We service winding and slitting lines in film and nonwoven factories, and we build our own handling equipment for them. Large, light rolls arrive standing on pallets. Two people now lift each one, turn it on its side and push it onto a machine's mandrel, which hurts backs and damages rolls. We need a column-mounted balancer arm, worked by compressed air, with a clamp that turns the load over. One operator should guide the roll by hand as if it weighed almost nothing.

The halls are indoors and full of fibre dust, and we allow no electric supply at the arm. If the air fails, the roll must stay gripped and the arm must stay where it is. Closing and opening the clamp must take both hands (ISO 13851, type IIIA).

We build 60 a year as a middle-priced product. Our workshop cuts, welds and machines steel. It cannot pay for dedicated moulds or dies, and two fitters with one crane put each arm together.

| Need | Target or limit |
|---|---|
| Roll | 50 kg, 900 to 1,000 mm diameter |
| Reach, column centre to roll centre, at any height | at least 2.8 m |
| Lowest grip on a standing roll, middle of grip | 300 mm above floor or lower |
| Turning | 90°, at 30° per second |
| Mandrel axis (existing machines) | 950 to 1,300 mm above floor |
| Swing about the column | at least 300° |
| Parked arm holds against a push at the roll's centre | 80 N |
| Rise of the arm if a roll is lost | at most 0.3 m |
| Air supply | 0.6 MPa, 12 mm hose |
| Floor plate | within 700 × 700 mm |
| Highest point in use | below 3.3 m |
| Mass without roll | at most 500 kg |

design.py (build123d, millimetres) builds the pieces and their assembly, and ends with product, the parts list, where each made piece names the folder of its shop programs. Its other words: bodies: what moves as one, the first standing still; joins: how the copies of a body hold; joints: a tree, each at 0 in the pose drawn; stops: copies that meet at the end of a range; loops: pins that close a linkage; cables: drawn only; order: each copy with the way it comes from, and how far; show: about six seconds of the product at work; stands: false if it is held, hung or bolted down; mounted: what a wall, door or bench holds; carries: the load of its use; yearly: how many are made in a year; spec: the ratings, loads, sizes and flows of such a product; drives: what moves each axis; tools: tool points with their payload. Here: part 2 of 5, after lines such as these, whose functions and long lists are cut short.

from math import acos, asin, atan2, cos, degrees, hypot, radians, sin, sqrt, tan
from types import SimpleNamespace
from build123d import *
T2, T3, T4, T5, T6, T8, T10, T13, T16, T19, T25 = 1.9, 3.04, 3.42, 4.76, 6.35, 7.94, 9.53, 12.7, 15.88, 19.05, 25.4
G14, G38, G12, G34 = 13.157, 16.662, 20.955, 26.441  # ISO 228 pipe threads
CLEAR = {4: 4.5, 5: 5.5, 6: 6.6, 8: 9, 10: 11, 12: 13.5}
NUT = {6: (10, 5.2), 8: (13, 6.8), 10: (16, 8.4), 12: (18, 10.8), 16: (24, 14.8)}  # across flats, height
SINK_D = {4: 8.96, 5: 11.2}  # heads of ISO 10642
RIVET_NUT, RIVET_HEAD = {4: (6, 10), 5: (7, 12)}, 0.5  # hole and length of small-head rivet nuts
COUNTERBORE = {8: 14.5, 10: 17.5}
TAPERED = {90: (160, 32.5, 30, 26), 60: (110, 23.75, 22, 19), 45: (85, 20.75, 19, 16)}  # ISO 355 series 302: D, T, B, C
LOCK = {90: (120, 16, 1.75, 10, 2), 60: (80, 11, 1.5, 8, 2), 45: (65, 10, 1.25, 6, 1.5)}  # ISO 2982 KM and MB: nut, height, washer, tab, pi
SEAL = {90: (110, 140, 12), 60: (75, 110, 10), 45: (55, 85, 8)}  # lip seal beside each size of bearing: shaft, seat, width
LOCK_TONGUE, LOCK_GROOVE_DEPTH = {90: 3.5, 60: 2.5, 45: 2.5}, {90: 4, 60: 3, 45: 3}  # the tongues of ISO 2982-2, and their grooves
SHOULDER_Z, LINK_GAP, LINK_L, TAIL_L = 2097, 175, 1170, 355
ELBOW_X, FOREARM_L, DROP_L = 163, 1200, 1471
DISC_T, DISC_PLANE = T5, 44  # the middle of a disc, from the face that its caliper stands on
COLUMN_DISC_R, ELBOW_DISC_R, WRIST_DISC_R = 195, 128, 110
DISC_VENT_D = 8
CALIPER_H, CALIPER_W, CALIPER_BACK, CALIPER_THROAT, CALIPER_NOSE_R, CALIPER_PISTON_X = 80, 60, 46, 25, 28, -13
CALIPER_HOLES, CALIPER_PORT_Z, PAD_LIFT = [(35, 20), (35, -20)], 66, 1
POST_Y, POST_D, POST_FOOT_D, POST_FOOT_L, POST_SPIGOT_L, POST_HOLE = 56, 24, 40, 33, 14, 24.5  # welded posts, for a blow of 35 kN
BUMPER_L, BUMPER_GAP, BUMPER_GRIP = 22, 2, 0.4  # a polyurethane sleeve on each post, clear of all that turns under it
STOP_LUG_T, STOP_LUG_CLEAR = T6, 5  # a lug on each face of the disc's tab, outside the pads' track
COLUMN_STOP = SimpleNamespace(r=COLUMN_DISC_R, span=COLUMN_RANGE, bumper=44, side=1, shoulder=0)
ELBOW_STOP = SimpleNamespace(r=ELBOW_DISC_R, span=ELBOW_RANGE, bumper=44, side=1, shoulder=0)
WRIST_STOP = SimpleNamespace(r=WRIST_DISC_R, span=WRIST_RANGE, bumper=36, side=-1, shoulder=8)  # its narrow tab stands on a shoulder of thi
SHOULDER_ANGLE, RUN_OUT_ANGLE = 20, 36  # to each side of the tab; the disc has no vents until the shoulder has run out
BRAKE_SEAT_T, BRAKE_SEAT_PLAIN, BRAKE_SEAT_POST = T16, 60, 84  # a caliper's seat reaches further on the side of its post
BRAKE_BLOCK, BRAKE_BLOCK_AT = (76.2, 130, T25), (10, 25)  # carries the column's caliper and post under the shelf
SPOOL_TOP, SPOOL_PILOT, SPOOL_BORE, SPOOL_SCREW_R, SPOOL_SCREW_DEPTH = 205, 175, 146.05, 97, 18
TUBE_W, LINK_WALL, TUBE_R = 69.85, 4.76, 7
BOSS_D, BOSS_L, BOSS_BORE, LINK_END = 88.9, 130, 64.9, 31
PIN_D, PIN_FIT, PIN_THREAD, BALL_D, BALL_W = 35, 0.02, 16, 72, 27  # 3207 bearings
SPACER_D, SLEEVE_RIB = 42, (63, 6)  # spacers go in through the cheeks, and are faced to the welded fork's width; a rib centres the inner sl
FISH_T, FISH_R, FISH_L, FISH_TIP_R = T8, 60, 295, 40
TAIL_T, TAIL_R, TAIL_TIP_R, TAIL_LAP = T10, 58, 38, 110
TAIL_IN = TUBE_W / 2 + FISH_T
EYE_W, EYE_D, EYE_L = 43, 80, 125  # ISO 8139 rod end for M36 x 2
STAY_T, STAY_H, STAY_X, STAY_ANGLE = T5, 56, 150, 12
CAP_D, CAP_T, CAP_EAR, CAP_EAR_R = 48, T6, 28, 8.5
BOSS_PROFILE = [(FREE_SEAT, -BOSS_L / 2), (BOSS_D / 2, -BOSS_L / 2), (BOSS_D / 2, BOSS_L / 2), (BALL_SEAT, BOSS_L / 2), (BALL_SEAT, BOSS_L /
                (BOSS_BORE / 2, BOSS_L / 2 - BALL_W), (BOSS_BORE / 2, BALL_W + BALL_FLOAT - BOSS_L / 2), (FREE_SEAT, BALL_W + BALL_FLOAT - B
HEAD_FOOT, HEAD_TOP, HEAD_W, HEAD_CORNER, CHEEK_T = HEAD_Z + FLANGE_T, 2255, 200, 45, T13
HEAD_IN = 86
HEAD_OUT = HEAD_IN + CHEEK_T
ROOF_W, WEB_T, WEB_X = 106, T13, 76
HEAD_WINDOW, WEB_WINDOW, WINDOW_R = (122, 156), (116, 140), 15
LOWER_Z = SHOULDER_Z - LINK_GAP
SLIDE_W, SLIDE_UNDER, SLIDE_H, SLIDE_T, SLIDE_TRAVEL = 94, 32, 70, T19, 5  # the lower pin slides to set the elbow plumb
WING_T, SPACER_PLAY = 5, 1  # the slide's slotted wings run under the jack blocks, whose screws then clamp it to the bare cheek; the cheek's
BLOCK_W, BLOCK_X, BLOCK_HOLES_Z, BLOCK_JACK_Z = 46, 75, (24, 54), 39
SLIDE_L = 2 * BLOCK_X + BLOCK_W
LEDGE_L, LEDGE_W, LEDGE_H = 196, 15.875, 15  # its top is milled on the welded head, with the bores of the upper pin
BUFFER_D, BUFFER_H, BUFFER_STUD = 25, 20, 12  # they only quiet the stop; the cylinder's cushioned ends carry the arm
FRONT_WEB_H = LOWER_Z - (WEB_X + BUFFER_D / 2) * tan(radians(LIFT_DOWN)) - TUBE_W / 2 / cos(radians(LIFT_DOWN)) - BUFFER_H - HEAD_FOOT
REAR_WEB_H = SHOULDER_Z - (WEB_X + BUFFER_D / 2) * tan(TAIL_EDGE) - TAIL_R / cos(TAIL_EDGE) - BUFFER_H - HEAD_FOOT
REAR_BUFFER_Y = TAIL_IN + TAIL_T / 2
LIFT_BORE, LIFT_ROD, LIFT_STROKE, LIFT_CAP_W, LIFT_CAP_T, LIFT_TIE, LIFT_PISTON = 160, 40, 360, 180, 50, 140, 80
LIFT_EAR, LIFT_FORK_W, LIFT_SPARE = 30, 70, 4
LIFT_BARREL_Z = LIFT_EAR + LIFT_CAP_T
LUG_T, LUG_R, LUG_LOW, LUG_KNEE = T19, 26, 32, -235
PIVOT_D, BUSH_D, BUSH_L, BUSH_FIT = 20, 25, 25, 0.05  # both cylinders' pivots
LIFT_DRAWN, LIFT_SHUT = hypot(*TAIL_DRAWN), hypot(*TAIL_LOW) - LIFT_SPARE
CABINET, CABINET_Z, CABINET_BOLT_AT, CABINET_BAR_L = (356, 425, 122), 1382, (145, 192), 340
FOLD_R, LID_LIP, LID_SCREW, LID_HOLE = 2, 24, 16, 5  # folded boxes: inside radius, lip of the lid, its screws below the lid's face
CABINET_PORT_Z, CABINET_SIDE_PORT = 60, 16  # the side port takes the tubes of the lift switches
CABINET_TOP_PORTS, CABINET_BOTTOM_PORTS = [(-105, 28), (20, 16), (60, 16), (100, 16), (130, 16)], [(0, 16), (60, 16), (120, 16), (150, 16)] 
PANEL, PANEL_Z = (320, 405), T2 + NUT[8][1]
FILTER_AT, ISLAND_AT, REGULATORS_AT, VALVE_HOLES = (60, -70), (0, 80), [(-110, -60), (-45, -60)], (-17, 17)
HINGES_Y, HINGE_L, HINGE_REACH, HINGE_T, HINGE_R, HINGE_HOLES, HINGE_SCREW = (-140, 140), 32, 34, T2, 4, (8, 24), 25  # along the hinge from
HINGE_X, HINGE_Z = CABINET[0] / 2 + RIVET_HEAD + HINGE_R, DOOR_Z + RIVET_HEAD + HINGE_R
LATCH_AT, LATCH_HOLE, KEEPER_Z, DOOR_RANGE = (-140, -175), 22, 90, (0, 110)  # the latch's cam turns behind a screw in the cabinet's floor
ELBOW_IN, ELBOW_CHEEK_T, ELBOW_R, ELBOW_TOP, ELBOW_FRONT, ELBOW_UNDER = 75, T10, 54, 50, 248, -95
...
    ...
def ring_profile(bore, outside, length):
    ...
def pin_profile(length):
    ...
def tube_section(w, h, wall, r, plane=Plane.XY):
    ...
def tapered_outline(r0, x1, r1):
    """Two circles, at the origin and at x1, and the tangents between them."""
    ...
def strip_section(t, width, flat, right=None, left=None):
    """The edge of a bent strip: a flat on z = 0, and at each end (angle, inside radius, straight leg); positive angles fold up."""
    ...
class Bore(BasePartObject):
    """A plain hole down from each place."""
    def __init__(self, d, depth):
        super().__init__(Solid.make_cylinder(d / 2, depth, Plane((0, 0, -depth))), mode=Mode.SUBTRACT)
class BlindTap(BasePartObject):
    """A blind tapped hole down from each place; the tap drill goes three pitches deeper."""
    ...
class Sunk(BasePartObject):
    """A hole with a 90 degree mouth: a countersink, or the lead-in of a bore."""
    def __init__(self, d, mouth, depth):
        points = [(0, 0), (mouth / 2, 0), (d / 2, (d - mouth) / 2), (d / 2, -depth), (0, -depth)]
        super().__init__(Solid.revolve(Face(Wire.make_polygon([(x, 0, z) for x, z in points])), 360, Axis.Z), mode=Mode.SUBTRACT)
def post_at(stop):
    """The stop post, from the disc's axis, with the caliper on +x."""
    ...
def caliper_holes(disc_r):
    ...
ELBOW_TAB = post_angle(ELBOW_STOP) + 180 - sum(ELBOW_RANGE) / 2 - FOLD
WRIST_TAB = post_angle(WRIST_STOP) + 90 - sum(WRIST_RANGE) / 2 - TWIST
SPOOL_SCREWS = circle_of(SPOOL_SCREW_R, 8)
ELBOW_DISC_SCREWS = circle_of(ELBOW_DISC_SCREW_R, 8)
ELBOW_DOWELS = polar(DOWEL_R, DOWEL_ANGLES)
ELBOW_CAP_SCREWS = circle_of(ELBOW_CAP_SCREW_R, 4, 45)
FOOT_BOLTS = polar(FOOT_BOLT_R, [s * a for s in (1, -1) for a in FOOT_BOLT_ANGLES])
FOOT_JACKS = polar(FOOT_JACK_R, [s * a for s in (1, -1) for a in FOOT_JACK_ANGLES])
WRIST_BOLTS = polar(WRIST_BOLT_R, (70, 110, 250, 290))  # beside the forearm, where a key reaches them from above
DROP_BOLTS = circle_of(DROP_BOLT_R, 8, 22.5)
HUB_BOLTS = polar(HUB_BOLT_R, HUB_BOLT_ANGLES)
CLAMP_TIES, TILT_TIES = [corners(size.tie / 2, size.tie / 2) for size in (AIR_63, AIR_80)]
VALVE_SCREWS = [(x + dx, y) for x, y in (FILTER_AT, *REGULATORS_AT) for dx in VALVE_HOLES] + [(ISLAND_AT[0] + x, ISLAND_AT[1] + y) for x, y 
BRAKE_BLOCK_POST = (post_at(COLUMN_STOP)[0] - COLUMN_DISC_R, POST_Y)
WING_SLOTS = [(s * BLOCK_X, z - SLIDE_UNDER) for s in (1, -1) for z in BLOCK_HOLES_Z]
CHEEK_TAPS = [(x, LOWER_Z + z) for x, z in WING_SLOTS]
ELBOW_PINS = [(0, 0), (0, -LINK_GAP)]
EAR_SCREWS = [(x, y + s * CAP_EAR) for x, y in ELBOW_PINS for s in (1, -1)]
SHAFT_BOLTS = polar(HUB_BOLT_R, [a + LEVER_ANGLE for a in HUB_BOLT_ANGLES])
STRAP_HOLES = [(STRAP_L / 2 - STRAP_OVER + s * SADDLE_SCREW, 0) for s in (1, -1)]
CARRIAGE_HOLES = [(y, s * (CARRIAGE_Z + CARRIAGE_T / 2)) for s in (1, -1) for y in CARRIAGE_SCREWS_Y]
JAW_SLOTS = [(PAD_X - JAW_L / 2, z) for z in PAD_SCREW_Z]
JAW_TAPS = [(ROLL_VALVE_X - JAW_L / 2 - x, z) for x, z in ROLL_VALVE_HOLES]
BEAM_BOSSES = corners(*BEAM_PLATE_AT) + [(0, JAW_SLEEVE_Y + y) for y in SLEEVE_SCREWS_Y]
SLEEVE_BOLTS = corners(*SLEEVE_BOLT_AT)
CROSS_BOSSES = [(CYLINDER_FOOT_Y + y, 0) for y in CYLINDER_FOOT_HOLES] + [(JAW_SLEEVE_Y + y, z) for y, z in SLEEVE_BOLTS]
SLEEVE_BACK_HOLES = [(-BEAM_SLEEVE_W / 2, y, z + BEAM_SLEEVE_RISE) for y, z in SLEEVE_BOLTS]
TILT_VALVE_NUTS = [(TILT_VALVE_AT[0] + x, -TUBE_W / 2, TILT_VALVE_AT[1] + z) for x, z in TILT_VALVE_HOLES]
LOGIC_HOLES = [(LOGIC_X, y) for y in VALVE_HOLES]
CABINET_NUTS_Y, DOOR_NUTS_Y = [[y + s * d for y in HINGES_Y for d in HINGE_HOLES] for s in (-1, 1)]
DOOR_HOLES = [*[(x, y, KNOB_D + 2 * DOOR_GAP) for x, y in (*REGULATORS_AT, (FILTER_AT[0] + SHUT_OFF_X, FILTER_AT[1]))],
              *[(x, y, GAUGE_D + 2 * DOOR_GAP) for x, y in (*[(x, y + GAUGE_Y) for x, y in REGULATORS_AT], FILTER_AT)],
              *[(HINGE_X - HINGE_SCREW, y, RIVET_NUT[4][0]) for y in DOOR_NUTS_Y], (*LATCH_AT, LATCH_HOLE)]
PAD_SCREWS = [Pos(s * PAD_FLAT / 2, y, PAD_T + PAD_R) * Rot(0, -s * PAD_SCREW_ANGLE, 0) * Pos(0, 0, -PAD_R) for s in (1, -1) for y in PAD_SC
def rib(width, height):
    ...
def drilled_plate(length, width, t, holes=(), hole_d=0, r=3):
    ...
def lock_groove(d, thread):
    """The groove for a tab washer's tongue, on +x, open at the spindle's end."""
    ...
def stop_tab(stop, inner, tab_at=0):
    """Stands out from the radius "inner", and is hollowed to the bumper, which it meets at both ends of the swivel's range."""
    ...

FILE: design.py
def brake_disc(stop, bore, tab_at, vents):
    with BuildPart() as disc:
        with BuildSketch():
            Circle(stop.r)
            Circle(bore / 2, mode=Mode.SUBTRACT)
            for row, (inset, count) in enumerate(vents):
                angles = [(row / 2 + k) * 360 / count for k in range(count)]
                with Locations(*polar(stop.r - inset, [a for a in angles if not stop.shoulder or cos(radians(a - tab_at)) < cos(radians(RUN_OUT_ANGLE))])):
                    Circle(DISC_VENT_D / 2, mode=Mode.SUBTRACT)
        extrude(amount=DISC_T)
        extrude(stop_tab(stop, stop.r - 1, tab_at), DISC_T, dir=PZ)
    return disc.part


def make_column_disc():
    with BuildPart() as disc:
        add(brake_disc(COLUMN_STOP, SPOOL_PILOT + 0.4, 0, [(12, 36), (32, 36), (52, 36)]))
        with Locations(*SPOOL_SCREWS):
            Hole(CLEAR[8] / 2)
    return disc.part


def make_elbow_disc():
    with BuildPart() as disc:
        add(brake_disc(ELBOW_STOP, ELBOW_DISC_PILOT + 0.4, ELBOW_TAB, [(10, 30), (26, 30)]))
        with Locations(*[at(x, y, 0, NZ) for x, y in ELBOW_DISC_SCREWS]):
            Sunk(CLEAR[5], SINK_D[5], DISC_T)
        with Locations(*ELBOW_DOWELS):
            Hole((DOWEL_D + DOWEL_PLAY) / 2)
    return disc.part


def make_wrist_disc():
    with BuildPart() as disc:
        add(brake_disc(WRIST_STOP, DROP_PILOT + 0.4, WRIST_TAB, [(10, 24), (26, 24)]))
        with Locations(*DROP_BOLTS):
            Hole(CLEAR[8] / 2)
    return disc.part


def stop_lug(stop):
    with BuildPart() as lug:
        extrude(stop_tab(stop, stop.r + STOP_LUG_CLEAR), STOP_LUG_T, dir=PZ)
    return lug.part


def make_column_lug():
    return stop_lug(COLUMN_STOP)


def make_elbow_lug():
    return stop_lug(ELBOW_STOP)


def make_wrist_lug():
    return stop_lug(WRIST_STOP)


def make_brake_block():
    with BuildPart() as block:
        with Locations(BRAKE_BLOCK_AT):
            Box(*BRAKE_BLOCK, align=HANGING)
        with Locations(*CALIPER_HOLES):
            Hole(CLEAR[8] / 2)
        with Locations(BRAKE_BLOCK_POST):
            Hole(POST_HOLE / 2)
    return block.part


POST_PROFILE = [(0, -POST_SPIGOT_L), (POST_D / 2, -POST_SPIGOT_L), (POST_D / 2, 0), (POST_FOOT_D / 2, 0), (POST_FOOT_D / 2, POST_FOOT_L), (POST_D / 2, POST_FOOT_L),
                (POST_D / 2, POST_FOOT_L + BUMPER_L), (0, POST_FOOT_L + BUMPER_L)]


def make_stop_post():
    return turned(broken(POST_PROFILE, 1))


# ================================================================ head
def make_head_cheek():
    with BuildPart() as cheek:
        with BuildSketch() as outline:
            with Locations((0, (HEAD_FOOT + HEAD_TOP) / 2)):
                Rectangle(HEAD_W, HEAD_TOP - HEAD_FOOT)
            chamfer(outline.vertices().group_by(Axis.Y)[-1], HEAD_CORNER)
            with Locations((0, LOWER_Z)):
                SlotCenterToCenter(2 * SLIDE_TRAVEL, SPACER_D + 2 * SPACER_PLAY, mode=Mode.SUBTRACT)
        extrude(amount=CHEEK_T)
        with Locations((0, SHOULDER_Z, CHEEK_T)):
            Sunk(SPACER_D, SPACER_D + 1, CHEEK_T)
        with Locations(*CHEEK_TAPS):
            Hole(10 / 2)
    return cheek.part


def head_web(height, buffers, window=None):
    with BuildPart() as web:
        with BuildSketch():
            Rectangle(2 * HEAD_IN, height, align=(Align.CENTER, Align.MIN))
            if window:
                with Locations((0, height / 2)):
                    RectangleRounded(*window, WINDOW_R, mode=Mode.SUBTRACT)
        extrude(amount=WEB_T)
        with Locations(*[at(x, height, WEB_T / 2, PY) for x in buffers]):
            BlindTap(6, BUFFER_STUD + 2)
    return web.part


def make_front_web():
    return head_web(FRONT_WEB_H, [0])


def make_rear_web():
    return head_web(REAR_WEB_H, [REAR_BUFFER_Y, -REAR_BUFFER_Y], WEB_WINDOW)


def make_head_roof():
    return drilled_plate(ROOF_W, 2 * HEAD_IN, WEB_T, r=0)


def make_slide_ledge():
    with BuildPart() as ledge:
        Box(LEDGE_L, LEDGE_H, LEDGE_W)
    return ledge.part


def make_pin_slide():
    with BuildPart() as slide:
        with BuildSketch():
            with Locations((0, SLIDE_H / 2 - SLIDE_UNDER)):
                Rectangle(SLIDE_L, SLIDE_H)
            with Locations(*WING_SLOTS):
                SlotCenterToCenter(2 * SLIDE_TRAVEL, CLEAR[10], mode=Mode.SUBTRACT)
        extrude(amount=SLIDE_T)
        with Locations(*[(s * (SLIDE_W + SLIDE_L) / 4, SLIDE_H / 2 - SLIDE_UNDER, WING_T) for s in (1, -1)]):
            Box((SLIDE_L - SLIDE_W) / 2, SLIDE_H, SLIDE_T, align=STANDING, mode=Mode.SUBTRACT)
        with Locations((0, 0, SLIDE_T)):
            Sunk(SPACER_D, SPACER_D + 1, SLIDE_T)
    return slide.part


def make_jack_block():
    with BuildPart() as block:
        with BuildSketch():
            with Locations((0, SLIDE_H / 2 + 3)):
                RectangleRounded(BLOCK_W, SLIDE_H + 6, 3)
        extrude(amount=T16)
        with Locations(*[(0, z) for z in BLOCK_HOLES_Z]):
            Hole(CLEAR[10] / 2)
        with Locations(at(BLOCK_W / 2, BLOCK_JACK_Z, T16 / 2, PX)):
            Bore(CLEAR[8], BLOCK_W / 2)
            Bore(8, BLOCK_W)
    return block.part


# ================================================================ links
def make_link_tube():
    with BuildPart() as tube:
        extrude(tube_section(TUBE_W, TUBE_W, LINK_WALL, TUBE_R, Plane.YZ.offset(LINK_END)), LINK_L - 2 * LINK_END)
        with Locations((0, 0, 0), (LINK_L, 0, 0)):
            Hole(BOSS_D / 2)
        with Locations(*[at(x, 0, -TUBE_W / 2, NZ) for x in LINK_CLIPS]):
            Bore(RIVET_NUT[5][0], LINK_WALL)  # for clips on the lower link; they vent both tubes in welding
    return tube.part


def make_link_boss():
    with BuildPart() as boss:
        revolve(half_section(broken(BOSS_PROFILE)), Axis.Z)
    return boss.part


def make_fish_plate():
    with BuildPart() as plate:
        extrude(tapered_outline(FISH_R, FISH_L, FISH_TIP_R), FISH_T, dir=PZ)
        Hole(BOSS_D / 2 + 0.2)
    return plate.part


def make_tail_plate():
    lean = (TAIL_R - TAIL_TIP_R) / TAIL_L
    rise = sqrt(1 - lean ** 2)
    root, tip, lap = (-TAIL_R * lean, TAIL_R * rise), (-TAIL_L - TAIL_TIP_R * lean, TAIL_TIP_R * rise), (TAIL_LAP, TAIL_R - 9)
    with BuildPart() as plate:
        with BuildSketch():
            with BuildLine():
                Polyline(tip, root, lap, *[(x, -y) for x, y in (lap, root, tip)])
                ThreePointArc((tip[0], -tip[1]), (-TAIL_L - TAIL_TIP_R, 0), tip)
            make_face()
        extrude(amount=TAIL_T, dir=PZ)
        Hole(BOSS_D / 2 + 0.2)
        with Locations((-TAIL_L, 0, TAIL_T)):
            Sunk(SPACER_D, SPACER_D + 1, TAIL_T)
    return plate.part


def make_link_stay():
    """Runs at a slant from a link's side to the end of its boss."""
    middle, horn = [(STAY_X - sqrt(BOSS_D ** 2 / 4 - z ** 2)) / cos(radians(STAY_ANGLE)) for z in (0, STAY_H / 2)]
    with BuildPart() as stay:
        with BuildSketch():
            with BuildLine():
                Polyline((horn, STAY_H / 2), (0, STAY_H / 2), (0, -STAY_H / 2), (horn, -STAY_H / 2))
                ThreePointArc((horn, -STAY_H / 2), (middle, 0), (horn, STAY_H / 2))
            make_face()
        extrude(amount=STAY_T, dir=PZ)
    return stay.part


PIN_SPAN = {"upper": HEAD_OUT, "lower": HEAD_OUT + SLIDE_T, "elbow": ELBOW_OUT, "tail": TAIL_IN + TAIL_T}
PIN_DRAW = 0.3  # each end stays under its cap, so that the screws clamp spacers and inner rings
PIN_L = {name: 2 * (half - PIN_DRAW) for name, half in PIN_SPAN.items()}


def pin(length):
    with BuildPart() as shaft:
        revolve(half_section(broken(pin_profile(length), 1)), Axis.Z)
        with Locations(at(0, 0, length), at(up=NZ)):
            BlindTap(8, PIN_THREAD)
    return shaft.part


def make_upper_pin():
    return pin(PIN_L["upper"])


def make_lower_pin():
    return pin(PIN_L["lower"])


def make_elbow_pin():
    return pin(PIN_L["elbow"])


def make_tail_pin():
    return pin(PIN_L["tail"])


SPACER_FROM = {"upper": BOSS_L / 2, "lower": BOSS_L / 2, "elbow": BOSS_L / 2, "tail": EYE_W / 2}
SPACER_PROFILE = {name: ring_profile(PIN_D, SPACER_D - PIN_FIT, PIN_SPAN[name] - start) for name, start in SPACER_FROM.items()}
LEVER_SPACER_PROFILE = ring_profile(LEVER_BORE, SEAL[45][0], TILT_CONES[0] - LEVER_FRONT)
SLEEVE_HALF = [((PIN_D + 0.2) / 2, BOSS_L / 2 - BALL_W), (SPACER_D / 2, BOSS_L / 2 - BALL_W), (SPACER_D / 2, SLEEVE_RIB[1] / 2), (SLEEVE_RIB[0] / 2, SLEEVE_RIB[1] / 2)]
SLEEVE_PROFILE = [(r, -z) for r, z in SLEEVE_HALF] + SLEEVE_HALF[::-1]


def turned(profile):
    with BuildPart() as piece:
        revolve(half_section(profile), Axis.Z)
    return piece.part


def make_long_spacer():
    return turned(broken(SPACER_PROFILE["upper"]))


def make_short_spacer():
    return turned(broken(SPACER_PROFILE["elbow"]))


def make_slide_spacer():
    return turned(broken(SPACER_PROFILE["lower"]))


def make_tail_spacer():
    return turned(broken(SPACER_PROFILE["tail"]))


def make_inner_sleeve():
    return turned(broken(SLEEVE_PROFILE))


def make_lever_spacer():
    return turned(broken(LEVER_SPACER_PROFILE))


def make_pin_cap():
    with BuildPart() as cap:
        Cylinder(CAP_D / 2, CAP_T, align=STANDING)
        Hole(CLEAR[8] / 2)
    return cap.part


def make_eared_cap():
    with BuildPart() as cap:
        with BuildSketch():
            Circle(CAP_D / 2)
            SlotCenterToCenter(2 * CAP_EAR, 2 * CAP_EAR_R, rotation=90)
        extrude(amount=CAP_T)
        Hole(CLEAR[8] / 2)
        with Locations((0, CAP_EAR), (0, -CAP_EAR)):
            Hole(CLEAR[6] / 2)
    return cap.part


# ================================================================ elbow
def make_elbow_cheek():
    run_out = (BELLY_END[0] + BELLY_R * sin(radians(BELLY_ANGLE)), ELBOW_UNDER)
    with BuildPart() as cheek:
        with BuildSketch():
            with BuildLine():
                Polyline(run_out, (ELBOW_FRONT, ELBOW_UNDER), (ELBOW_FRONT, ELBOW_TOP), (ELBOW_TOP - ELBOW_R, ELBOW_TOP))
                RadiusArc((ELBOW_TOP - ELBOW_R, ELBOW_TOP), (-ELBOW_R, 0), -ELBOW_TOP)
                Line((-ELBOW_R, 0), (-ELBOW_R, -LINK_GAP))
                ThreePointArc((-ELBOW_R, -LINK_GAP), (0, -LINK_GAP - ELBOW_R), BELLY_START)
                Line(BELLY_START, BELLY_END)
                RadiusArc(BELLY_END, run_out, BELLY_R)
            make_face()
        extrude(amount=ELBOW_CHEEK_T, dir=PZ)
        with Locations(*on_face(ELBOW_PINS, ELBOW_CHEEK_T)):
            Sunk(SPACER_D, SPACER_D + 1, ELBOW_CHEEK_T)
        with Locations(*EAR_SCREWS):
            Hole(6 / 2)
    return cheek.part


def bent_strip(strip):
    with BuildPart() as piece:
        extrude(strip_section(**strip), strip["width"], dir=NY)
    return piece.part


def make_elbow_belly():
    return bent_strip(BELLY_STRIP)


def make_elbow_deck():
    with BuildPart() as deck:
        with BuildSketch():
            with Locations((DECK_BACK, 0)):
                Rectangle(ELBOW_FRONT - ELBOW_WEB_T - DECK_BACK, 2 * ELBOW_IN, align=(Align.MIN, Align.CENTER))
        extrude(amount=DECK_T)
        with Locations((ELBOW_X, 0)):
            Hole(ELBOW_HOUSING_D / 2 + 0.15)
    return deck.part


def make_elbow_web():
    return drilled_plate(2 * ELBOW_IN, ELBOW_TOP - ELBOW_UNDER, ELBOW_WEB_T, r=0)


def make_elbow_housing():
    with BuildPart() as housing:
        revolve(half_section(broken(ELBOW_HOUSING_PROFILE)), Axis.Z)
        with Locations(*[at(x, y, ELBOW_HOUSING_Z[0], NZ) for x, y in ELBOW_CAP_SCREWS]):
            BlindTap(5, M5_DEPTH)
    return housing.part


def make_elbow_cap():
    with BuildPart() as cap:
        revolve(half_section(broken(ELBOW_CAP_PROFILE)), Axis.Z)
        with Locations(*ELBOW_CAP_SCREWS):
            Hole(CLEAR[5] / 2)
    return cap.part


def make_brake_shelf():
    root = ELBOW_FRONT - ELBOW_X
    with BuildPart() as shelf:
        with BuildSketch() as outline:
            with Locations((root, -BRAKE_SEAT_PLAIN)):
                Rectangle(ELBOW_DISC_R + CALIPER_BACK + 2 - root, BRAKE_SEAT_PLAIN + BRAKE_SEAT_POST, align=Align.MIN)
            chamfer(outline.vertices().group_by(Axis.X)[-1], 24)
        extrude(amount=BRAKE_SEAT_T)
        with Locations(*caliper_holes(ELBOW_DISC_R)):
            Hole(CLEAR[8] / 2)
        with Locations(post_at(ELBOW_STOP)):
            Hole(POST_HOLE / 2)
    return shelf.part


def make_shelf_gusset():
    return rib(*BRAKE_SHELF_GUSSET)


def make_elbow_spindle():
    with BuildPart() as spindle:
        revolve(half_section(broken(ELBOW_SPINDLE_PROFILE, 1)), Axis.Z)
        with Locations(*FOOT_BOLTS):
            Hole(10 / 2)
        with Locations(*[at(x, y, ELBOW_DISC_Z + DISC_T, NZ) for x, y in ELBOW_DISC_SCREWS]):
            BlindTap(5, M5_DEPTH)
        with Locations(*ELBOW_DOWELS):
            Hole(DOWEL_D / 2)
        extrude(lock_groove(60, ELBOW_THREAD), LOCK_GROOVE_DEPTH[60], mode=Mode.SUBTRACT)
    return spindle.part


# ================================================================ forearm and wrist
def make_forearm_foot():
    with BuildPart() as foot:
        Cylinder(ELBOW_FLANGE_D / 2, FOOT_T, align=STANDING)
        Hole(FOOT_PILOT / 2 + 0.2)
        with Locations(*FOOT_BOLTS):
            Hole(CLEAR[10] / 2)
        with Locations(*FOOT_JACKS):
            Hole(6 / 2)
    return foot.part


def make_foot_shim():
    """Half a ring with a stepped slot at each side, so that it slides in past the slackened bolts and the jack screw that stands in line with them."""
    (far_x, far_y), (near_x, near_y) = FOOT_BOLTS[:2]
    with BuildPart() as shim:
        with BuildSketch():
            Circle(ELBOW_FLANGE_D / 2)
            Circle(FOOT_PILOT / 2 + 1, mode=Mode.SUBTRACT)
            with Locations((0, far_y), (0, -far_y)):
                SlotCenterToCenter(2 * far_x, CLEAR[10], mode=Mode.SUBTRACT)
            with Locations((0, near_y - CLEAR[10] / 2), (0, CLEAR[10] / 2 - near_y)):
                RectangleRounded(2 * near_x + CLEAR[10], 2 * CLEAR[10], CLEAR[10] / 2, mode=Mode.SUBTRACT)
            with Locations((FOOT_SHIM_GAP / 2, 0)):
                Rectangle(ELBOW_FLANGE_D, ELBOW_FLANGE_D, align=(Align.MAX, Align.CENTER), mode=Mode.SUBTRACT)
        extrude(amount=FOOT_SHIM_T)
    return shim.part

def forearm_bevel():
    """The corner that is cut from the forearm's heel."""
    x, z = -FOREARM_BACK, FOREARM_H / 2
    with BuildSketch(Plane.XZ) as corner:
        with BuildLine():
            FilletPolyline((x, 0), (x, z - FOREARM_BEVEL), (x + FOREARM_BEVEL + 5, z + 5), radius=HEEL_R)
            Polyline((x + FOREARM_BEVEL + 5, z + 5), (x - 5, z + 5), (x - 5, 0), (x, 0))
        make_face()
    return corner.sketch


def make_forearm_tube():
    with BuildPart() as tube:
        extrude(tube_section(FOREARM_W, FOREARM_H, FOREARM_WALL, TUBE_R, Plane.YZ.offset(-FOREARM_BACK)), FOREARM_BACK + FOREARM_L + FOREARM_NOSE)
        with BuildSketch(Plane.XY.offset(-FOREARM_H / 2)):
            with Locations((0, 0), (FOREARM_L, 0)):
                Circle(CONDUIT_HOLE / 2)
            with Locations(*[(x, 0) for x in FOREARM_SLOTS]):
                SlotOverall(CONDUIT_SLOT_L, CONDUIT_HOLE)
            with Locations(*[(x, 0) for x in FOREARM_CLIPS]):
                Circle(RIVET_NUT[5][0] / 2)
        extrude(amount=FOREARM_WALL, mode=Mode.SUBTRACT)
        with Locations(*[(x, 0, FOREARM_H / 2) for x in HAND_HOLES]):
            Bore(HAND_HOLE, FOREARM_WALL)
        extrude(forearm_bevel(), FOREARM_W, both=True, mode=Mode.SUBTRACT)
    return tube.part


def make_forearm_heel():
    return bent_strip(HEEL_STRIP)


def make_forearm_end():
    return drilled_plate(FOREARM_W, FOREARM_H, T3, r=TUBE_R)


def make_root_gusset():
    return rib(ROOT_GUSSET_W, FOREARM_GUSSET_H)


def make_nose_gusset():
    return rib(NOSE_GUSSET_W, FOREARM_GUSSET_H)


def make_heel_gusset():
    return rib(*HEEL_GUSSET)


def make_wrist_pad():
    with BuildPart() as pad:
        revolve(half_section(broken(WRIST_PAD_PROFILE)), Axis.Z)
        with Locations(*WRIST_BOLTS):
            Hole(CLEAR[8] / 2)
    return pad.part


def make_wrist_housing():
    with BuildPart() as housing:
        revolve(half_section(broken(WRIST_HOUSING_PROFILE)), Axis.Z)
        with Locations(*WRIST_BOLTS):
            Hole(8 / 2)
    return housing.part


def make_wrist_bracket():
    root, tip = polar(HOUSING_D / 2, (-50, 50)), WRIST_DISC_R + CALIPER_BACK + 2
    with BuildPart() as bracket:
        with BuildSketch():
            with BuildLine():
                Polyline(root[0], (WRIST_DISC_R - 18, -BRAKE_SEAT_POST), (tip - 8, -BRAKE_SEAT_POST), (tip, -CALIPER_W / 2 - 4), (tip, CALIPER_W / 2 + 4), root[1])
                RadiusArc(root[1], root[0], HOUSING_D / 2)
            make_face()
        extrude(amount=BRAKE_SEAT_T, dir=PZ)
        with Locations(*caliper_holes(WRIST_DISC_R)):
            Hole(CLEAR[8] / 2)
        with Locations(post_at(WRIST_STOP)):
            Hole(POST_HOLE / 2)
    return bracket.part


def make_wrist_spindle():
    with BuildPart() as spindle:
        revolve(half_section(broken(WRIST_SPINDLE_PROFILE, 1)), Axis.Z)
        with Locations(*DROP_BOLTS):
            Hole(8 / 2)
        extrude(lock_groove(45, WRIST_THREAD), LOCK_GROOVE_DEPTH[45], mode=Mode.SUBTRACT)
    return spindle.part


# ================================================================ drop tube, tilt drive and handle
def make_drop_flange():
    with BuildPart() as plate:
        Cylinder(DROP_FLANGE_D / 2, DROP_FLANGE_T, align=STANDING)
        Hole(DROP_PILOT / 2 + 0.2)
        with Locations(*DROP_BOLTS):
            Hole(CLEAR[8] / 2)
    return plate.part


def make_drop_tube():
    with BuildPart() as tube:
        extrude(tube_section(TUBE_W, TUBE_W, DROP_WALL, TUBE_R, Plane.XY.offset(DROP_FOOT)), DROP_TOP - DROP_FOOT)
        with Locations(at(up=PX)):
            Hole(HOUSING_D / 2)
        with BuildSketch(Plane.YZ.offset(-TUBE_W / 2)):
            with Locations((0, DROP_SLOT_Z)):
                SlotOverall(CONDUIT_SLOT_L, CONDUIT_HOLE, rotation=90)
            with Locations(*[(DROP_CONDUIT_Y, z) for z in DROP_CLIPS]):
                Circle(RIVET_NUT[5][0] / 2)
        extrude(amount=DROP_WALL, mode=Mode.SUBTRACT)
        with Locations(*[at(*p, NY) for p in TILT_VALVE_NUTS]):
            Bore(RIVET_NUT[4][0], DROP_WALL)
    return tube.part


def make_tilt_housing():
    return turned(broken(TILT_HOUSING_PROFILE))


def make_tilt_bracket():
    (back, front), (far, near), half = TILT_BRACKET_X, TILT_BRACKET_Y, TUBE_W / 2 + 0.3
    with BuildPart() as bracket:
        with BuildSketch():
            Polygon((front, near), (half, near), (half, -TUBE_W / 2), (-half, -TUBE_W / 2), (-half, near), (-half - 20, near), (back, -half), (back, far), (front, far), align=None)
        extrude(amount=T13, dir=PZ)
    return bracket.part


def make_tilt_gusset():
    return rib(*TILT_GUSSET)


def make_tilt_lug():
    height = TILT_BRACKET_Z - TILT_PIVOT[1]
    with BuildPart() as lug:
        with BuildSketch():
            with BuildLine():
                nose = CenterArc((0, 0), TILT_LUG_R, 195, 150)
                Polyline(nose @ 1, (32, height), (-32, height), nose @ 0)
            make_face()
        extrude(amount=LUG_T, dir=PZ)
        Hole(BUSH_D / 2)
    return lug.part


def make_tilt_shaft():
    with BuildPart() as shaft:
        revolve(half_section(broken(TILT_SHAFT_PROFILE, 1)), Axis.Z)
        with Locations(*SHAFT_BOLTS):
            Hole(10 / 2)
        with BuildSketch(Plane.YZ.offset(22.5 - KEY_SEAT)):
            with Locations((0, KEY_X)):
                SlotOverall(KEY_L, KEY_W, rotation=90)
        extrude(amount=KEY_SEAT, mode=Mode.SUBTRACT)
        extrude(lock_groove(45, TILT_THREAD), LOCK_GROOVE_DEPTH[45], mode=Mode.SUBTRACT)
    return shaft.part


def make_tilt_lever():
    with BuildPart() as lever:
        extrude(tapered_outline(LEVER_HUB_R, LEVER_L, LEVER_TIP_R), LEVER_T, dir=PZ)
        with Locations((0, 0, LEVER_T)):
            Sunk(LEVER_BORE, LEVER_BORE + 1, LEVER_T)
        Box(22.5 + KEY_HUB, KEY_W, LEVER_T, align=(Align.MIN, Align.CENTER, Align.MIN), mode=Mode.SUBTRACT)
        with Locations((LEVER_L, 0)):
            Hole(PIVOT_D / 2)
        with BuildSketch(Plane.XZ):
            with Locations((LEVER_L, LEVER_T / 2)):
                SlotCenterToCenter(2 * (LEVER_L - LEVER_FORK_X), LEVER_FORK)
        extrude(amount=LEVER_HUB_R, both=True, mode=Mode.SUBTRACT)
    return lever.part


def make_tube_clamp():
    return drilled_plate(*TUBE_CLAMP, TUBE_CLAMP_HOLES, CLEAR[6])


def make_upright_clamp():
    return drilled_plate(*UPRIGHT_CLAMP, UPRIGHT_CLAMP_HOLES, CLEAR[6])


def make_handle_arm():
    with BuildPart() as arm:
        extrude(tube_section(ARM_W, ARM_H, ARM_WALL, ARM_R), ARM_L)
        with Locations(at(0, -ARM_H / 2, ARM_L / 2, NY)):
            Bore(VENT_D, ARM_WALL)
    return arm.part


def make_handle_upright():
    with BuildPart() as upright:
        extrude(tube_section(UPRIGHT_W, UPRIGHT_W, HANDLE_WALL, UPRIGHT_R), UPRIGHT_L)
        with Locations(*[at(z=z, up=PY) for z in UPRIGHT_VENTS]):
            Hole(VENT_D / 2)
    return upright.part


def make_upright_end():
    return drilled_plate(UPRIGHT_W, UPRIGHT_W, T2, r=UPRIGHT_R)


def make_handle_bow():
    with BuildPart() as bow:
        with BuildLine() as path:
            FilletPolyline((UPRIGHT_W / 2, -HANDLE_H / 2), (HANDLE_W / 2, -HANDLE_H / 2), (HANDLE_W / 2, HANDLE_H / 2), (UPRIGHT_W / 2, HANDLE_H / 2), radius=HANDLE_R)
        with BuildSketch(Plane((UPRIGHT_W / 2, -HANDLE_H / 2, 0), z_dir=PX)):
            Circle(HANDLE_D / 2)
            Circle(HANDLE_D / 2 - HANDLE_WALL, mode=Mode.SUBTRACT)
        sweep(path=path.wire())
    return bow.part


def tray_strips(size):
    """A folded box is two crossed strips: one with its long sides, one with its ends."""
    (w, h, depth), edge = size, FOLD_R + T2
    side, end = (90, FOLD_R, depth - edge), (90, FOLD_R, depth - edge - FOLD_R)  # the ends stay under the lid's bends
    return dict(t=T2, width=h - 2 * edge, flat=w - 2 * edge, right=side, left=side), dict(t=T2, width=w - 2 * edge, flat=h - 2 * edge, right=end, left=end)


def lid_strip(size):
    lip = (90, FOLD_R, LID_LIP - FOLD_R - T2)
    return dict(t=T2, width=size[0], flat=size[1] + 2 * RIVET_HEAD - 2 * FOLD_R, right=lip, left=lip)


def tray(size, floor_holes, top_holes, bottom_holes, side_holes=()):
    """Floor holes are (x, y, d); those in the ends and in the side at +x are (along the wall, height, d)."""
    sides, ends = tray_strips(size)
    with BuildPart() as box:
        extrude(strip_section(**sides), sides["width"], dir=NY)
        extrude(strip_section(**ends).rotate(Axis.Z, 90), ends["width"], dir=PX)
        places = [*[(at(x, y, T2), d) for x, y, d in floor_holes], *[(at(size[0] / 2, y, z, PX), d) for y, z, d in side_holes],
                  *[(at(x, s * size[1] / 2, z, (0, s, 0)), d) for s, row in ((1, top_holes), (-1, bottom_holes)) for x, z, d in row]]
        for place, d in places:
            with Locations(place):
                Bore(d, T2)
    return box.part


LID_NUT_HOLE = (0, BOX[2] + T2 - LID_SCREW, RIVET_NUT[4][0])
BOX_HOLES = ([(0, y, BUTTON_HOLE) for y in BUTTONS] + [(x, y, CLEAR[4]) for x, y in LOGIC_HOLES], [(0, BOX_PORT_Z, BOX_PORT_D), LID_NUT_HOLE], [LID_NUT_HOLE])
CABINET_HOLES = ([(x, y, CLEAR[8]) for x, y in corners(*CABINET_BOLT_AT)], [(x, CABINET_PORT_Z, d) for x, d in CABINET_TOP_PORTS],
                 [(x, CABINET_PORT_Z, d) for x, d in CABINET_BOTTOM_PORTS] + [(LATCH_AT[0], KEEPER_Z, RIVET_NUT[5][0])],
                 [(y, HINGE_Z - HINGE_SCREW, RIVET_NUT[4][0]) for y in CABINET_NUTS_Y] + [(ISLAND_AT[1], CABINET_PORT_Z, CABINET_SIDE_PORT)])


def make_button_box():
    return tray(BOX, *BOX_HOLES)


def make_button_lid():
    with BuildPart() as lid:
        add(bent_strip(lid_strip(BOX)))
        with Locations(at(0, 0, LID_SCREW, PX)):
            Hole(LID_HOLE / 2)
    return lid.part


def make_cabinet():
    return tray(CABINET, *CABINET_HOLES)


def make_cabinet_cover():
    """The cabinet's door; its x runs up the cabinet, and its y across"""
    with BuildPart() as door:
        add(bent_strip(lid_strip(CABINET)))
        for across, up, d in DOOR_HOLES:
            with Locations((up, across, T2)):
                Bore(d, T2)
    return door.part


def make_valve_panel():
    with BuildPart() as panel:
        with BuildSketch():
            RectangleRounded(*PANEL, 5)
        extrude(amount=T3)
        with Locations(*corners(*CABINET_BOLT_AT)):
            Hole(CLEAR[8] / 2)
        with Locations(*VALVE_SCREWS):
            Hole(CLEAR[4] / 2)
    return panel.part


def make_box_strap():
    return drilled_plate(STRAP_L, STRAP_W, STRAP_T, STRAP_HOLES, 4)


def make_tube_saddle():
    with BuildPart() as saddle:
        with BuildSketch() as outline:
            Rectangle(SADDLE_W, SADDLE_H, align=(Align.CENTER, Align.MIN))
            fillet(outline.vertices(), 1)
            SlotOverall(2 * (HANDLE_D - SADDLE_GAP), HANDLE_D, rotation=90, mode=Mode.SUBTRACT)
        extrude(amount=SADDLE_T)
        with Locations(*[at(s * SADDLE_SCREW, SADDLE_H, SADDLE_T / 2, PY) for s in (1, -1)]):
            Bore(CLEAR[4], SADDLE_H)
    return saddle.part


# ================================================================ clamp
def make_hub_plate():
    with BuildPart() as hub:
        Box(HUB_W, BEAM_W, HUB_T, align=STANDING)
        Hole(HUB_BORE / 2)
        with Locations(*on_face(HUB_BOLTS, HUB_T)):
            Bore(CLEAR[10], HUB_T)
            Bore(COUNTERBORE[10], HUB_SINK)
        with Locations(*[at(x, s * BEAM_W / 2, HUB_T / 2, (0, s, 0)) for s in (1, -1) for x in HUB_SCREW_Y]):
            BlindTap(8, HUB_SCREW_DEPTH)
    return hub.part


BEAM_PLATE_HOLES = [(BEAM_X + x, y) for x, y in corners(*BEAM_PLATE_AT)] + [(HUB_X + HUB_T / 2, y) for y in HUB_SCREW_Y]


def make_beam_plate():
    with BuildPart() as plate:
        with BuildSketch():
            with Locations((HUB_X, 0)):
                RectangleRounded(HUB_T + BEAM_W, HUB_W, 5, align=(Align.MIN, Align.CENTER))
        extrude(amount=BEAM_PLATE_T)
        with Locations(*BEAM_PLATE_HOLES):
            Hole(CLEAR[8] / 2)
    return plate.part


def make_beam():
    with BuildPart() as beam:
        extrude(tube_section(BEAM_W, BEAM_W, BEAM_WALL, TUBE_R, Plane.XZ), BEAM_L / 2, both=True)
        with Locations(*BEAM_BOSSES, *[at(0, y, z, PX) for y, z in CROSS_BOSSES]):
            Hole(BEAM_BOSS_HOLE / 2)
        with Locations(*[(0, RAIL_Y + y) for y in RAIL_BAR_HOLES]):
            Hole(CLEAR[6] / 2)
    return beam.part


def make_beam_boss():
    with BuildPart() as boss:
        Cylinder(BEAM_BOSS_D / 2, BEAM_W)
        with Locations(at(z=BEAM_W / 2), at(z=-BEAM_W / 2, up=NZ)):
            BlindTap(8, BEAM_BOSS_THREAD)
    return boss.part


def make_rail_bar():
    with BuildPart() as bar:
        with BuildSketch(Plane.XZ.offset(-RAIL_BAR_ENDS[1])):
            Rectangle(*RAIL_BAR, align=(Align.CENTER, Align.MIN))
            with Locations((0, RAIL_BED)):
                Rectangle(RAIL_GROOVE, RAIL_BAR[1], align=(Align.CENTER, Align.MIN), mode=Mode.SUBTRACT)
        extrude(amount=RAIL_BAR_ENDS[1] - RAIL_BAR_ENDS[0])
        with Locations(*[(0, y) for y in RAIL_BAR_HOLES]):
            Hole(6 / 2)
    return bar.part


def make_pad_bar():
    with BuildPart() as bar:
        Cylinder(PAD_BAR_D / 2, JAW_H, rotation=(90, 0, 0))
        with Locations(*[(0, y, PAD_BAR_D / 2) for y in PAD_SCREW_Z]):
            Bore(PAD_SEAT_D, PAD_BAR_D / 2 - PAD_BAR_SEAT)
            Bore(5, PAD_BAR_D)
    return bar.part


def sleeve_section():
    return tube_section(BEAM_SLEEVE_W, BEAM_SLEEVE_W, BEAM_SLEEVE_WALL, BEAM_SLEEVE_R, Plane.XZ)


def make_beam_sleeve():
    with BuildPart() as sleeve:
        extrude(sleeve_section(), BEAM_SLEEVE_L / 2, both=True)
        with Locations(*[(-BEAM_SLEEVE_RISE, y, BEAM_SLEEVE_W / 2) for y in SLEEVE_SCREWS_Y]):
            Bore(SLEEVE_HOLE, BEAM_SLEEVE_WALL)
        with Locations(*[at(*p, NX) for p in SLEEVE_BACK_HOLES]):
            Bore(CLEAR[8], BEAM_SLEEVE_WALL)
    return sleeve.part


def make_sleeve_doubler():
    return drilled_plate(*DOUBLER, SLEEVE_BOLTS, CLEAR[8])


def make_end_ring():
    with BuildPart() as ring:
        extrude(sleeve_section(), END_RING_L / 2, both=True)
        with Locations((0, 0, BEAM_SLEEVE_W / 2)):
            Bore(5, BEAM_SLEEVE_WALL)
    return ring.part


def make_beam_end():
    return drilled_plate(BEAM_SLEEVE_W, BEAM_SLEEVE_W, T3, r=BEAM_SLEEVE_R)


def make_cylinder_foot():
    return drilled_plate(*CYLINDER_FOOT, [(y, 0) for y in CYLINDER_FOOT_HOLES], CLEAR[8])


def make_cylinder_bracket():
    root = BEAM_X + BEAM_W / 2 + CYLINDER_FOOT[2] - CLAMP_X
    with BuildPart() as bracket:
        with BuildSketch() as outline:
            with Locations((root, 0)):
                Rectangle(CYLINDER_FOOT[1] / 2 - root, CYLINDER_FOOT[1], align=(Align.MIN, Align.CENTER))
            fillet(outline.vertices().group_by(Axis.X)[-1], 8)
        extrude(amount=T13)
        Hole(AIR_BOSS / 2 + 0.2)
        with Locations(*CLAMP_TIES):
            Hole(CLEAR[8] / 2)
    return bracket.part


def make_rod_lug():
    root = ROOT_X + ROOT_T - CLAMP_X
    with BuildPart() as lug:
        with BuildSketch():
            with BuildLine():
                nose = CenterArc((0, 0), 22, -80, 160)
                Polyline(nose @ 1, (root, 35), (root, -35), nose @ 0)
            make_face()
        extrude(amount=T13, dir=PZ)
        Hole(AIR_63.thread / 2 + 1)
    return lug.part


def make_carriage_front():
    return drilled_plate(CARRIAGE_L, JAW_H, ROOT_T, CARRIAGE_HOLES, CLEAR[6])


RUNNER_SCREWS = [(x, centre - CARRIAGE_Y + y) for centre in RUNNERS_Y for x, y in corners(RUNNER_HOLES / 2, RUNNER_HOLES / 2)]


def make_carriage_plate():
    with BuildPart() as plate:
        with BuildSketch():
            with Locations((-CARRIAGE_BACK, -CARRIAGE_L / 2)):
                Rectangle(CARRIAGE_BACK + ROOT_X - BEAM_X, CARRIAGE_L / 2 + CARRIAGE_REACH, align=Align.MIN)
        extrude(amount=CARRIAGE_T)
        with Locations(*RUNNER_SCREWS):
            Hole(CLEAR[6] / 2)
        with Locations(*[at(ROOT_X - BEAM_X, y, CARRIAGE_T / 2, PX) for y in CARRIAGE_SCREWS_Y]):
            BlindTap(6, CARRIAGE_THREAD)
    return plate.part


def make_jaw_root():
    with BuildPart() as root:
        with BuildSketch() as outline:
            Rectangle(JAW_W, JAW_H)
            with Locations((-JAW_W / 2, 0)):
                Rectangle(ROOT_TONGUE, BEAM_SLEEVE_W, align=(Align.MAX, Align.CENTER))
            fillet([v for v in outline.vertices() if abs(v.Y) < JAW_H / 2 - 1], 6)
        extrude(amount=ROOT_T)
    return root.part


def make_jaw_face():
    with BuildPart() as face:
        with BuildSketch():
            Rectangle(JAW_L, JAW_H - 2 * T3)
            with Locations(*JAW_SLOTS):
                SlotOverall(*PAD_SLOT, mode=Mode.SUBTRACT)
        extrude(amount=T4)
        with Locations(*JAW_TAPS):
            Hole(4 / 2)
    return face.part


def make_jaw_skin():
    return bent_strip(JAW_SKIN)


def make_jaw_edge():
    with BuildPart() as edge:
        with BuildSketch() as outline:
            Rectangle(JAW_L, JAW_W, align=Align.MIN)
            fillet(outline.vertices().group_by(Axis.X)[-1].sort_by(Axis.Y)[-1], JAW_R)
        extrude(amount=T3)
        with Locations((PAD_X, PAD_BAR_Y)):
            Hole(PAD_BAR_HOLE / 2)
    return edge.part


def make_pad():
    with BuildPart() as pad:
        extrude(strip_section(**PAD_STRIP), PAD_H, dir=NY)
        with Locations(*[(0, y, PAD_T) for y in PAD_SCREW_Z]):
            Sunk(CLEAR[5], SINK_D[5], PAD_T)
        with Locations(*PAD_SCREWS):
            Hole(4 / 2)
    return pad.part


def make_pad_facing():
    with BuildPart() as facing:
        extrude(strip_section(**FACING_STRIP), PAD_H, dir=NY)
        with Locations(*[(0, y) for y in PAD_SCREW_Z]):
            Hole(FACING_HOLE / 2)
        with Locations(*[Pos(0, 0, -PAD_T) * place for place in PAD_SCREWS]):
            Hole(CLEAR[4] / 2)
    return facing.part


# ================================================================ bought parts, drawn to their catalogue sizes
def hexagon(across_flats, z=0):
    with BuildSketch(Plane.XY.offset(z)) as outline:
        RegularPolygon(across_flats / 2, 6, major_radius=False)
    return outline.sketch


def cap_screw(d, length):
    head, key = {4: (7, 3), 5: (8.5, 4), 6: (10, 5), 8: (13, 6), 10: (16, 8), 12: (18, 10)}[d]
    with BuildPart() as screw:
        revolve(half_section([(0, -length), (d / 2 - 0.5, -length), (d / 2, 0.5 - length), (d / 2, 0), (head / 2, 0), (head / 2, 0.9 * d), (head / 2 - 0.1 * d, d), (0, d)]), Axis.Z)
        extrude(hexagon(key, d), -0.55 * d, mode=Mode.SUBTRACT)
    return screw.part


def sunk_screw(d, length):
    with BuildPart() as screw:
        revolve(half_section([(0, -length), (d / 2 - 0.5, -length), (d / 2, 0.5 - length), (d / 2, (d - SINK_D[d]) / 2), (SINK_D[d] / 2, 0), (0, 0)]), Axis.Z)
        extrude(hexagon(d / 2 + 0.5), -0.44 * d, mode=Mode.SUBTRACT)
    return screw.part


def rivet_nut(d):
    hole, length = RIVET_NUT[d]
    return turned([(d / 2, -length), (hole / 2, -length), (hole / 2, 0), (hole / 2 + 0.6, 0), (hole / 2 + 0.6, RIVET_HEAD), (d / 2, RIVET_HEAD)])


def set_screw(d, length):
    with BuildPart() as screw:
        revolve(half_section([(0, -length), (d / 2 - 0.6, -length), (d / 2, 0.6 - length), (d / 2, 0), (0, 0)]), Axis.Z)
        extrude(hexagon(d / 2), -d, mode=Mode.SUBTRACT)
    return screw.part


def spring_pin():
    """As driven, and a little over its hole, with its slit on +x."""
    with BuildPart() as pin:
        revolve(half_section(broken(ring_profile(DOWEL_D - 2 * DOWEL_WALL, DOWEL_D + 0.08, DOWEL_L), 0.8)), Axis.Z)
        Box(DOWEL_D, DOWEL_SLIT, DOWEL_L, align=(Align.MIN, Align.CENTER, Align.MIN), mode=Mode.SUBTRACT)
    return pin.part


def hex_bolt(d, length):
    with BuildPart() as bolt:
        extrude(hexagon(NUT[d][0]), 5.3)
        Cylinder(d / 2, length, align=HANGING)
    return bolt.part


def nut(d, size=None, collar=0):
    flats, height = size or NUT[d]
    with BuildPart() as piece:
        extrude(hexagon(flats), height)
        revolve(half_section([(d / 2, 0), (flats / 2, 0), (0.6 * flats, 0.075 * flats), (0.6 * flats, height - 0.075 * flats), (flats / 2, height), (d / 2, height)]), Axis.Z, mode=Mode.INTERSECT)
        if collar:
            revolve(half_section([(d / 2, height), (0.47 * flats, height), (0.4 * flats, height + collar), (d / 2, height + collar)]), Axis.Z)
    return piece.part


def shoulder_screw(length):
    d, head, height, thread, tail = PIVOT_D, 30, 14, 16, 22  # ISO 7379
    with BuildPart() as screw:
        revolve(half_section(broken([(0, -length - tail), (thread / 2, -length - tail), (thread / 2, -length), (d / 2 - 0.02, -length), (d / 2 - 0.02, 0), (head / 2, 0), (head / 2, height), (0, height)])), Axis.Z)
        extrude(hexagon(d / 2, height), -height / 2, mode=Mode.SUBTRACT)
    return screw.part


def raceway(d, z):
    outside, width = TAPERED[d][:2]
    return outside / 2 - 0.19 * (outside - d) + (width - z) * tan(radians(15))


def bearing_cup(d):
    outside, width, _, cup = TAPERED[d]
    return turned([(raceway(d, width - cup), width - cup), (outside / 2, width - cup), (outside / 2, width - 1.2), (outside / 2 - 1.2, width), (raceway(d, width), width)])


def bearing_cone(d):
    outside, width, cone, cup = TAPERED[d]
    rib_r = d / 2 + 0.22 * (outside - d)
    return turned([(d / 2 + 1.2, 0), (rib_r, 0), (rib_r, 2), (raceway(d, width - cup) - 0.03, width - cup), (raceway(d, cone) - 0.03, cone), (d / 2, cone), (d / 2, 1.2)])


def ball_inner():
    return turned([(PIN_D / 2, 0), (23.5, 0), (23.5, 4), (26, 6), (26, BALL_W - 6), (23.5, BALL_W - 4), (23.5, BALL_W), (PIN_D / 2, BALL_W)])


def ball_outer():
    return turned([(23.53, 0.6), (31, 0.6), (31, 0), (BALL_D / 2 - 1, 0), (BALL_D / 2, 1), (BALL_D / 2, BALL_W - 1), (BALL_D / 2 - 1, BALL_W), (31, BALL_W), (31, BALL_W - 0.6),
                   (23.53, BALL_W - 0.6), (23.53, BALL_W - 3.98), (26.03, BALL_W - 5.98), (26.03, 5.98), (23.53, 3.98)])


def lip_seal(d):
    shaft, seat, width = SEAL[d]
    lip, case = shaft / 2 - 0.3, seat / 2 + 0.1
    return turned([(shaft / 2 + 0.5, 0), (case, 0), (case, width), (case - 2.5, width), (case - 2.5, 2), (lip + 2.5, 2), (lip + 2.5, width - 1), (shaft / 2 + 0.5, width - 1), (lip, width - 2.5)])


def lock_nut(d):
    outside, height, _, tab, _ = LOCK[d]
    with BuildPart() as piece:
        revolve(half_section(broken(ring_profile(d, outside, height), 1)), Axis.Z)
        with PolarLocations(outside / 2, 4):
            Box(6, tab + 1, height, align=STANDING, mode=Mode.SUBTRACT)
    return piece.part


def tab_washer(d):
    outside, _, t, tab, _ = LOCK[d]
    with BuildPart() as washer:
        revolve(half_section(ring_profile(d + 0.2, outside, t)), Axis.Z)
        with Locations((d / 2, 0, 0)):
            Box(2 * LOCK_TONGUE[d], tab - 0.2, t, align=STANDING)
        with Locations((-outside / 2 + 1.5, 0, 0)):
            Box(t, tab, 6, align=STANDING)
    return washer.part


def parallel_key():
    with BuildPart() as key:
        with BuildSketch():
            SlotOverall(KEY_L, KEY_W)
        extrude(amount=KEY_H)
    return key.part

def rubber_buffer(d, height):
    return turned([(0, -BUFFER_STUD), (3, -BUFFER_STUD), (3, 0), (d / 2, 0), (d / 2, height), (0, height)])


def caliper():
    """The disc's rim is at x = 0."""
    under, over = DISC_PLANE - DISC_T / 2, DISC_PLANE + DISC_T / 2
    with BuildPart() as body:
        with BuildSketch():
            with Locations((CALIPER_PISTON_X, 0)):
                Circle(CALIPER_NOSE_R)
                Rectangle(CALIPER_THROAT - CALIPER_PISTON_X, 2 * CALIPER_NOSE_R - 4, align=(Align.MIN, Align.CENTER))
            with Locations((CALIPER_THROAT - 4, 0)):
                RectangleRounded(CALIPER_BACK - CALIPER_THROAT + 4, CALIPER_W, 4, align=(Align.MIN, Align.CENTER))
        extrude(amount=CALIPER_H)
        with Locations((CALIPER_THROAT, 0, DISC_PLANE)):
            Box(2 * CALIPER_W, 2 * CALIPER_W, DISC_T + 7, align=(Align.MAX, Align.CENTER, Align.CENTER), mode=Mode.SUBTRACT)
        with Locations((0, 0, DISC_PLANE)):
            Box(CALIPER_THROAT, 2 * CALIPER_W, DISC_T + 2 * STOP_LUG_T + 2, align=(Align.MIN, Align.CENTER, Align.CENTER), mode=Mode.SUBTRACT)
        with Locations((CALIPER_PISTON_X, 0, under - PAD_LIFT)):
            Cylinder(13, 4, align=HANGING)
        with Locations((CALIPER_PISTON_X, 0, over + 22 + PAD_LIFT)):
            Bore(50, 12 + PAD_LIFT)
            Bore(26.1, 22)
        with Locations(*[at(x, y, 0, NZ) for x, y in CALIPER_HOLES]):
            Bore(8, 17)
        with Locations(at(CALIPER_BACK, 0, CALIPER_PORT_Z, PX)):
            Bore(G14, 9)
    return body.part


def caliper_piston():
    return turned([(0, 0), (13, 0), (13, 10), (24.95, 10), (24.95, 22), (0, 22)])


BEND_H, BEND_REACH = 13, 20


def elbow_fitting():
    """Its tube leaves along +x."""
    with BuildPart() as piece:
        extrude(hexagon(17), 5)
        revolve(half_section([(0, -8), (G14 / 2, -8), (G14 / 2, 0), (7, 0), (7, BEND_H + 7), (0, BEND_H + 7)]), Axis.Z)
        with Locations(at(0, 0, BEND_H, PX)):
            Cylinder(6.5, BEND_REACH, align=STANDING)
    return piece.part


def stop_bumper(stop):
    return turned(broken(ring_profile(POST_D - BUMPER_GRIP, stop.bumper, BUMPER_L), 1))


def lift_cap(top):
    with BuildPart() as cap:
        with BuildSketch():
            RectangleRounded(LIFT_CAP_W, LIFT_CAP_W, 8)
        extrude(amount=LIFT_CAP_T)
        with Locations(*corners(LIFT_TIE / 2, LIFT_TIE / 2)):
            Hole(16 / 2)
        with Locations(at(LIFT_CAP_W / 2, 0, LIFT_CAP_T / 2, PX)):
            Bore(G34, 18)
            Bore(14, 42)
        with Locations(at(55, 0, LIFT_CAP_T / 2, PZ if top else NZ)):
            Bore(10, LIFT_CAP_T / 2)
        if top:
            with Locations((0, 0, LIFT_CAP_T)):
                Cylinder(30, 25, align=STANDING)
            Hole(LIFT_ROD / 2 + 0.03)
        else:
            with BuildSketch(Plane.XZ):
                with Locations((0, -LIFT_EAR)):
                    Circle(24)
                    Polygon((-23, -7), (23, -7), (34, LIFT_EAR), (-34, LIFT_EAR), align=None)
                    Circle(PIVOT_D / 2, mode=Mode.SUBTRACT)
            extrude(amount=LIFT_FORK_W / 2, both=True)
            Box(LIFT_CAP_W, BUSH_L + 0.2, 2 * LIFT_EAR, align=HANGING, mode=Mode.SUBTRACT)
    return cap.part


def lift_rod():
    foot = LIFT_BARREL_Z - LIFT_SHUT
    return turned([(0, foot), (LIFT_BORE / 2 - 0.05, foot), (LIFT_BORE / 2 - 0.05, foot + LIFT_PISTON), (LIFT_ROD / 2, foot + LIFT_PISTON), (LIFT_ROD / 2, -EYE_L - 22), (18, -EYE_L - 22), (18, 52 - EYE_L), (0, 52 - EYE_L)])


def rod_end(bore, outside, width, length, shank, thread, depth):
    with BuildPart() as eye:
        Cylinder(outside / 2, 0.7 * width, rotation=(90, 0, 0))
        Cylinder(0.64 * bore, width, rotation=(90, 0, 0))
        revolve(half_section([(0, -length), (shank / 2, -length), (shank / 2, depth + 2 - length), (0.3 * width, -0.36 * outside), (0, -0.36 * outside)]), Axis.Z)
        extrude(hexagon(shank + 2, -length), 0.4 * depth)
        with Locations(at(up=PY)):
            Hole(bore / 2)
        with Locations(at(0, 0, -length, NZ)):
            Bore(thread, depth)
    return eye.part


def barrel_length(size, stroke):
    return 2 * size.cap + size.piston + stroke


def air_cylinder(size, stroke):
    """From its rear face along z, with both ports on +x."""
    length, ties = barrel_length(size, stroke), corners(size.tie / 2, size.tie / 2)
    with BuildPart() as barrel:
        with BuildSketch():
            RectangleRounded(size.width, size.width, 6)
        extrude(amount=length)
        with BuildSketch(Plane.XY.offset(size.cap)):
            Rectangle(size.width + 2, size.width + 2)
            RectangleRounded(size.width - 2, size.width - 2, 9, mode=Mode.SUBTRACT)  # the end caps stand proud of the barrel
            with PolarLocations(size.width / 2, 4):
                with Locations((0, GROOVE_AT), (0, -GROOVE_AT)):
                    Rectangle(6, 5)
        extrude(amount=length - 2 * size.cap, mode=Mode.SUBTRACT)
        with BuildSketch():
            for start in range(0, 360, 45):
                SlotArc(Edge.make_circle(26, start_angle=start + 15, end_angle=start + 30), 8)
        extrude(amount=8, mode=Mode.SUBTRACT)
        with Locations((0, 0, length)):
            Cylinder(AIR_BOSS / 2, 22, align=STANDING)
        with Locations((0, 0, length + 22)):
            Bore(size.rod + 0.06, size.cap + 22)
        with Locations((0, 0, length - size.cap)):
            Bore(size.bore, size.piston + stroke)
        with Locations(*on_face(ties, length), *[at(x, y, 0, NZ) for x, y in ties]):
            Bore(size.screw, 18)
        for z, inward in ((AIR_PORT, NZ), (length - AIR_PORT, PZ)):
            with Locations(at(size.width / 2, 0, z, PX)):
                Bore(G38, 12)
            with Locations(at(size.width / 2 - 9.5, 0, z, inward)):
                Bore(5, size.cap - AIR_PORT)
    return barrel.part


def air_rod(size, length):
    piston, rod, thread = size.bore / 2 - 0.04, size.rod / 2, size.thread / 2
    return turned([(0, 0), (piston, 0), (piston, size.piston), (rod, size.piston), (rod, length - 40), (thread, length - 40), (thread, length), (0, length)])


def tilt_clevis():
    with BuildPart() as clevis:
        with BuildSketch():
            RectangleRounded(AIR_80.width, AIR_80.width, 6)
        extrude(amount=-CLEVIS_T)
        with BuildSketch(Plane.YZ):
            with Locations((0, -TILT_EAR)):
                Circle(PIVOT_D)
                Rectangle(2 * PIVOT_D, TILT_EAR - CLEVIS_T, align=(Align.CENTER, Align.MIN))
                Circle(PIVOT_D / 2, mode=Mode.SUBTRACT)
        extrude(amount=TILT_FORK_W / 2, both=True)
        with Locations((0, 0, -CLEVIS_T)):
            Box(BUSH_L + 0.2, AIR_80.width, 2 * TILT_EAR, align=HANGING, mode=Mode.SUBTRACT)
        with Locations(*TILT_TIES):
            Hole(CLEAR[10] / 2)
    return clevis.part
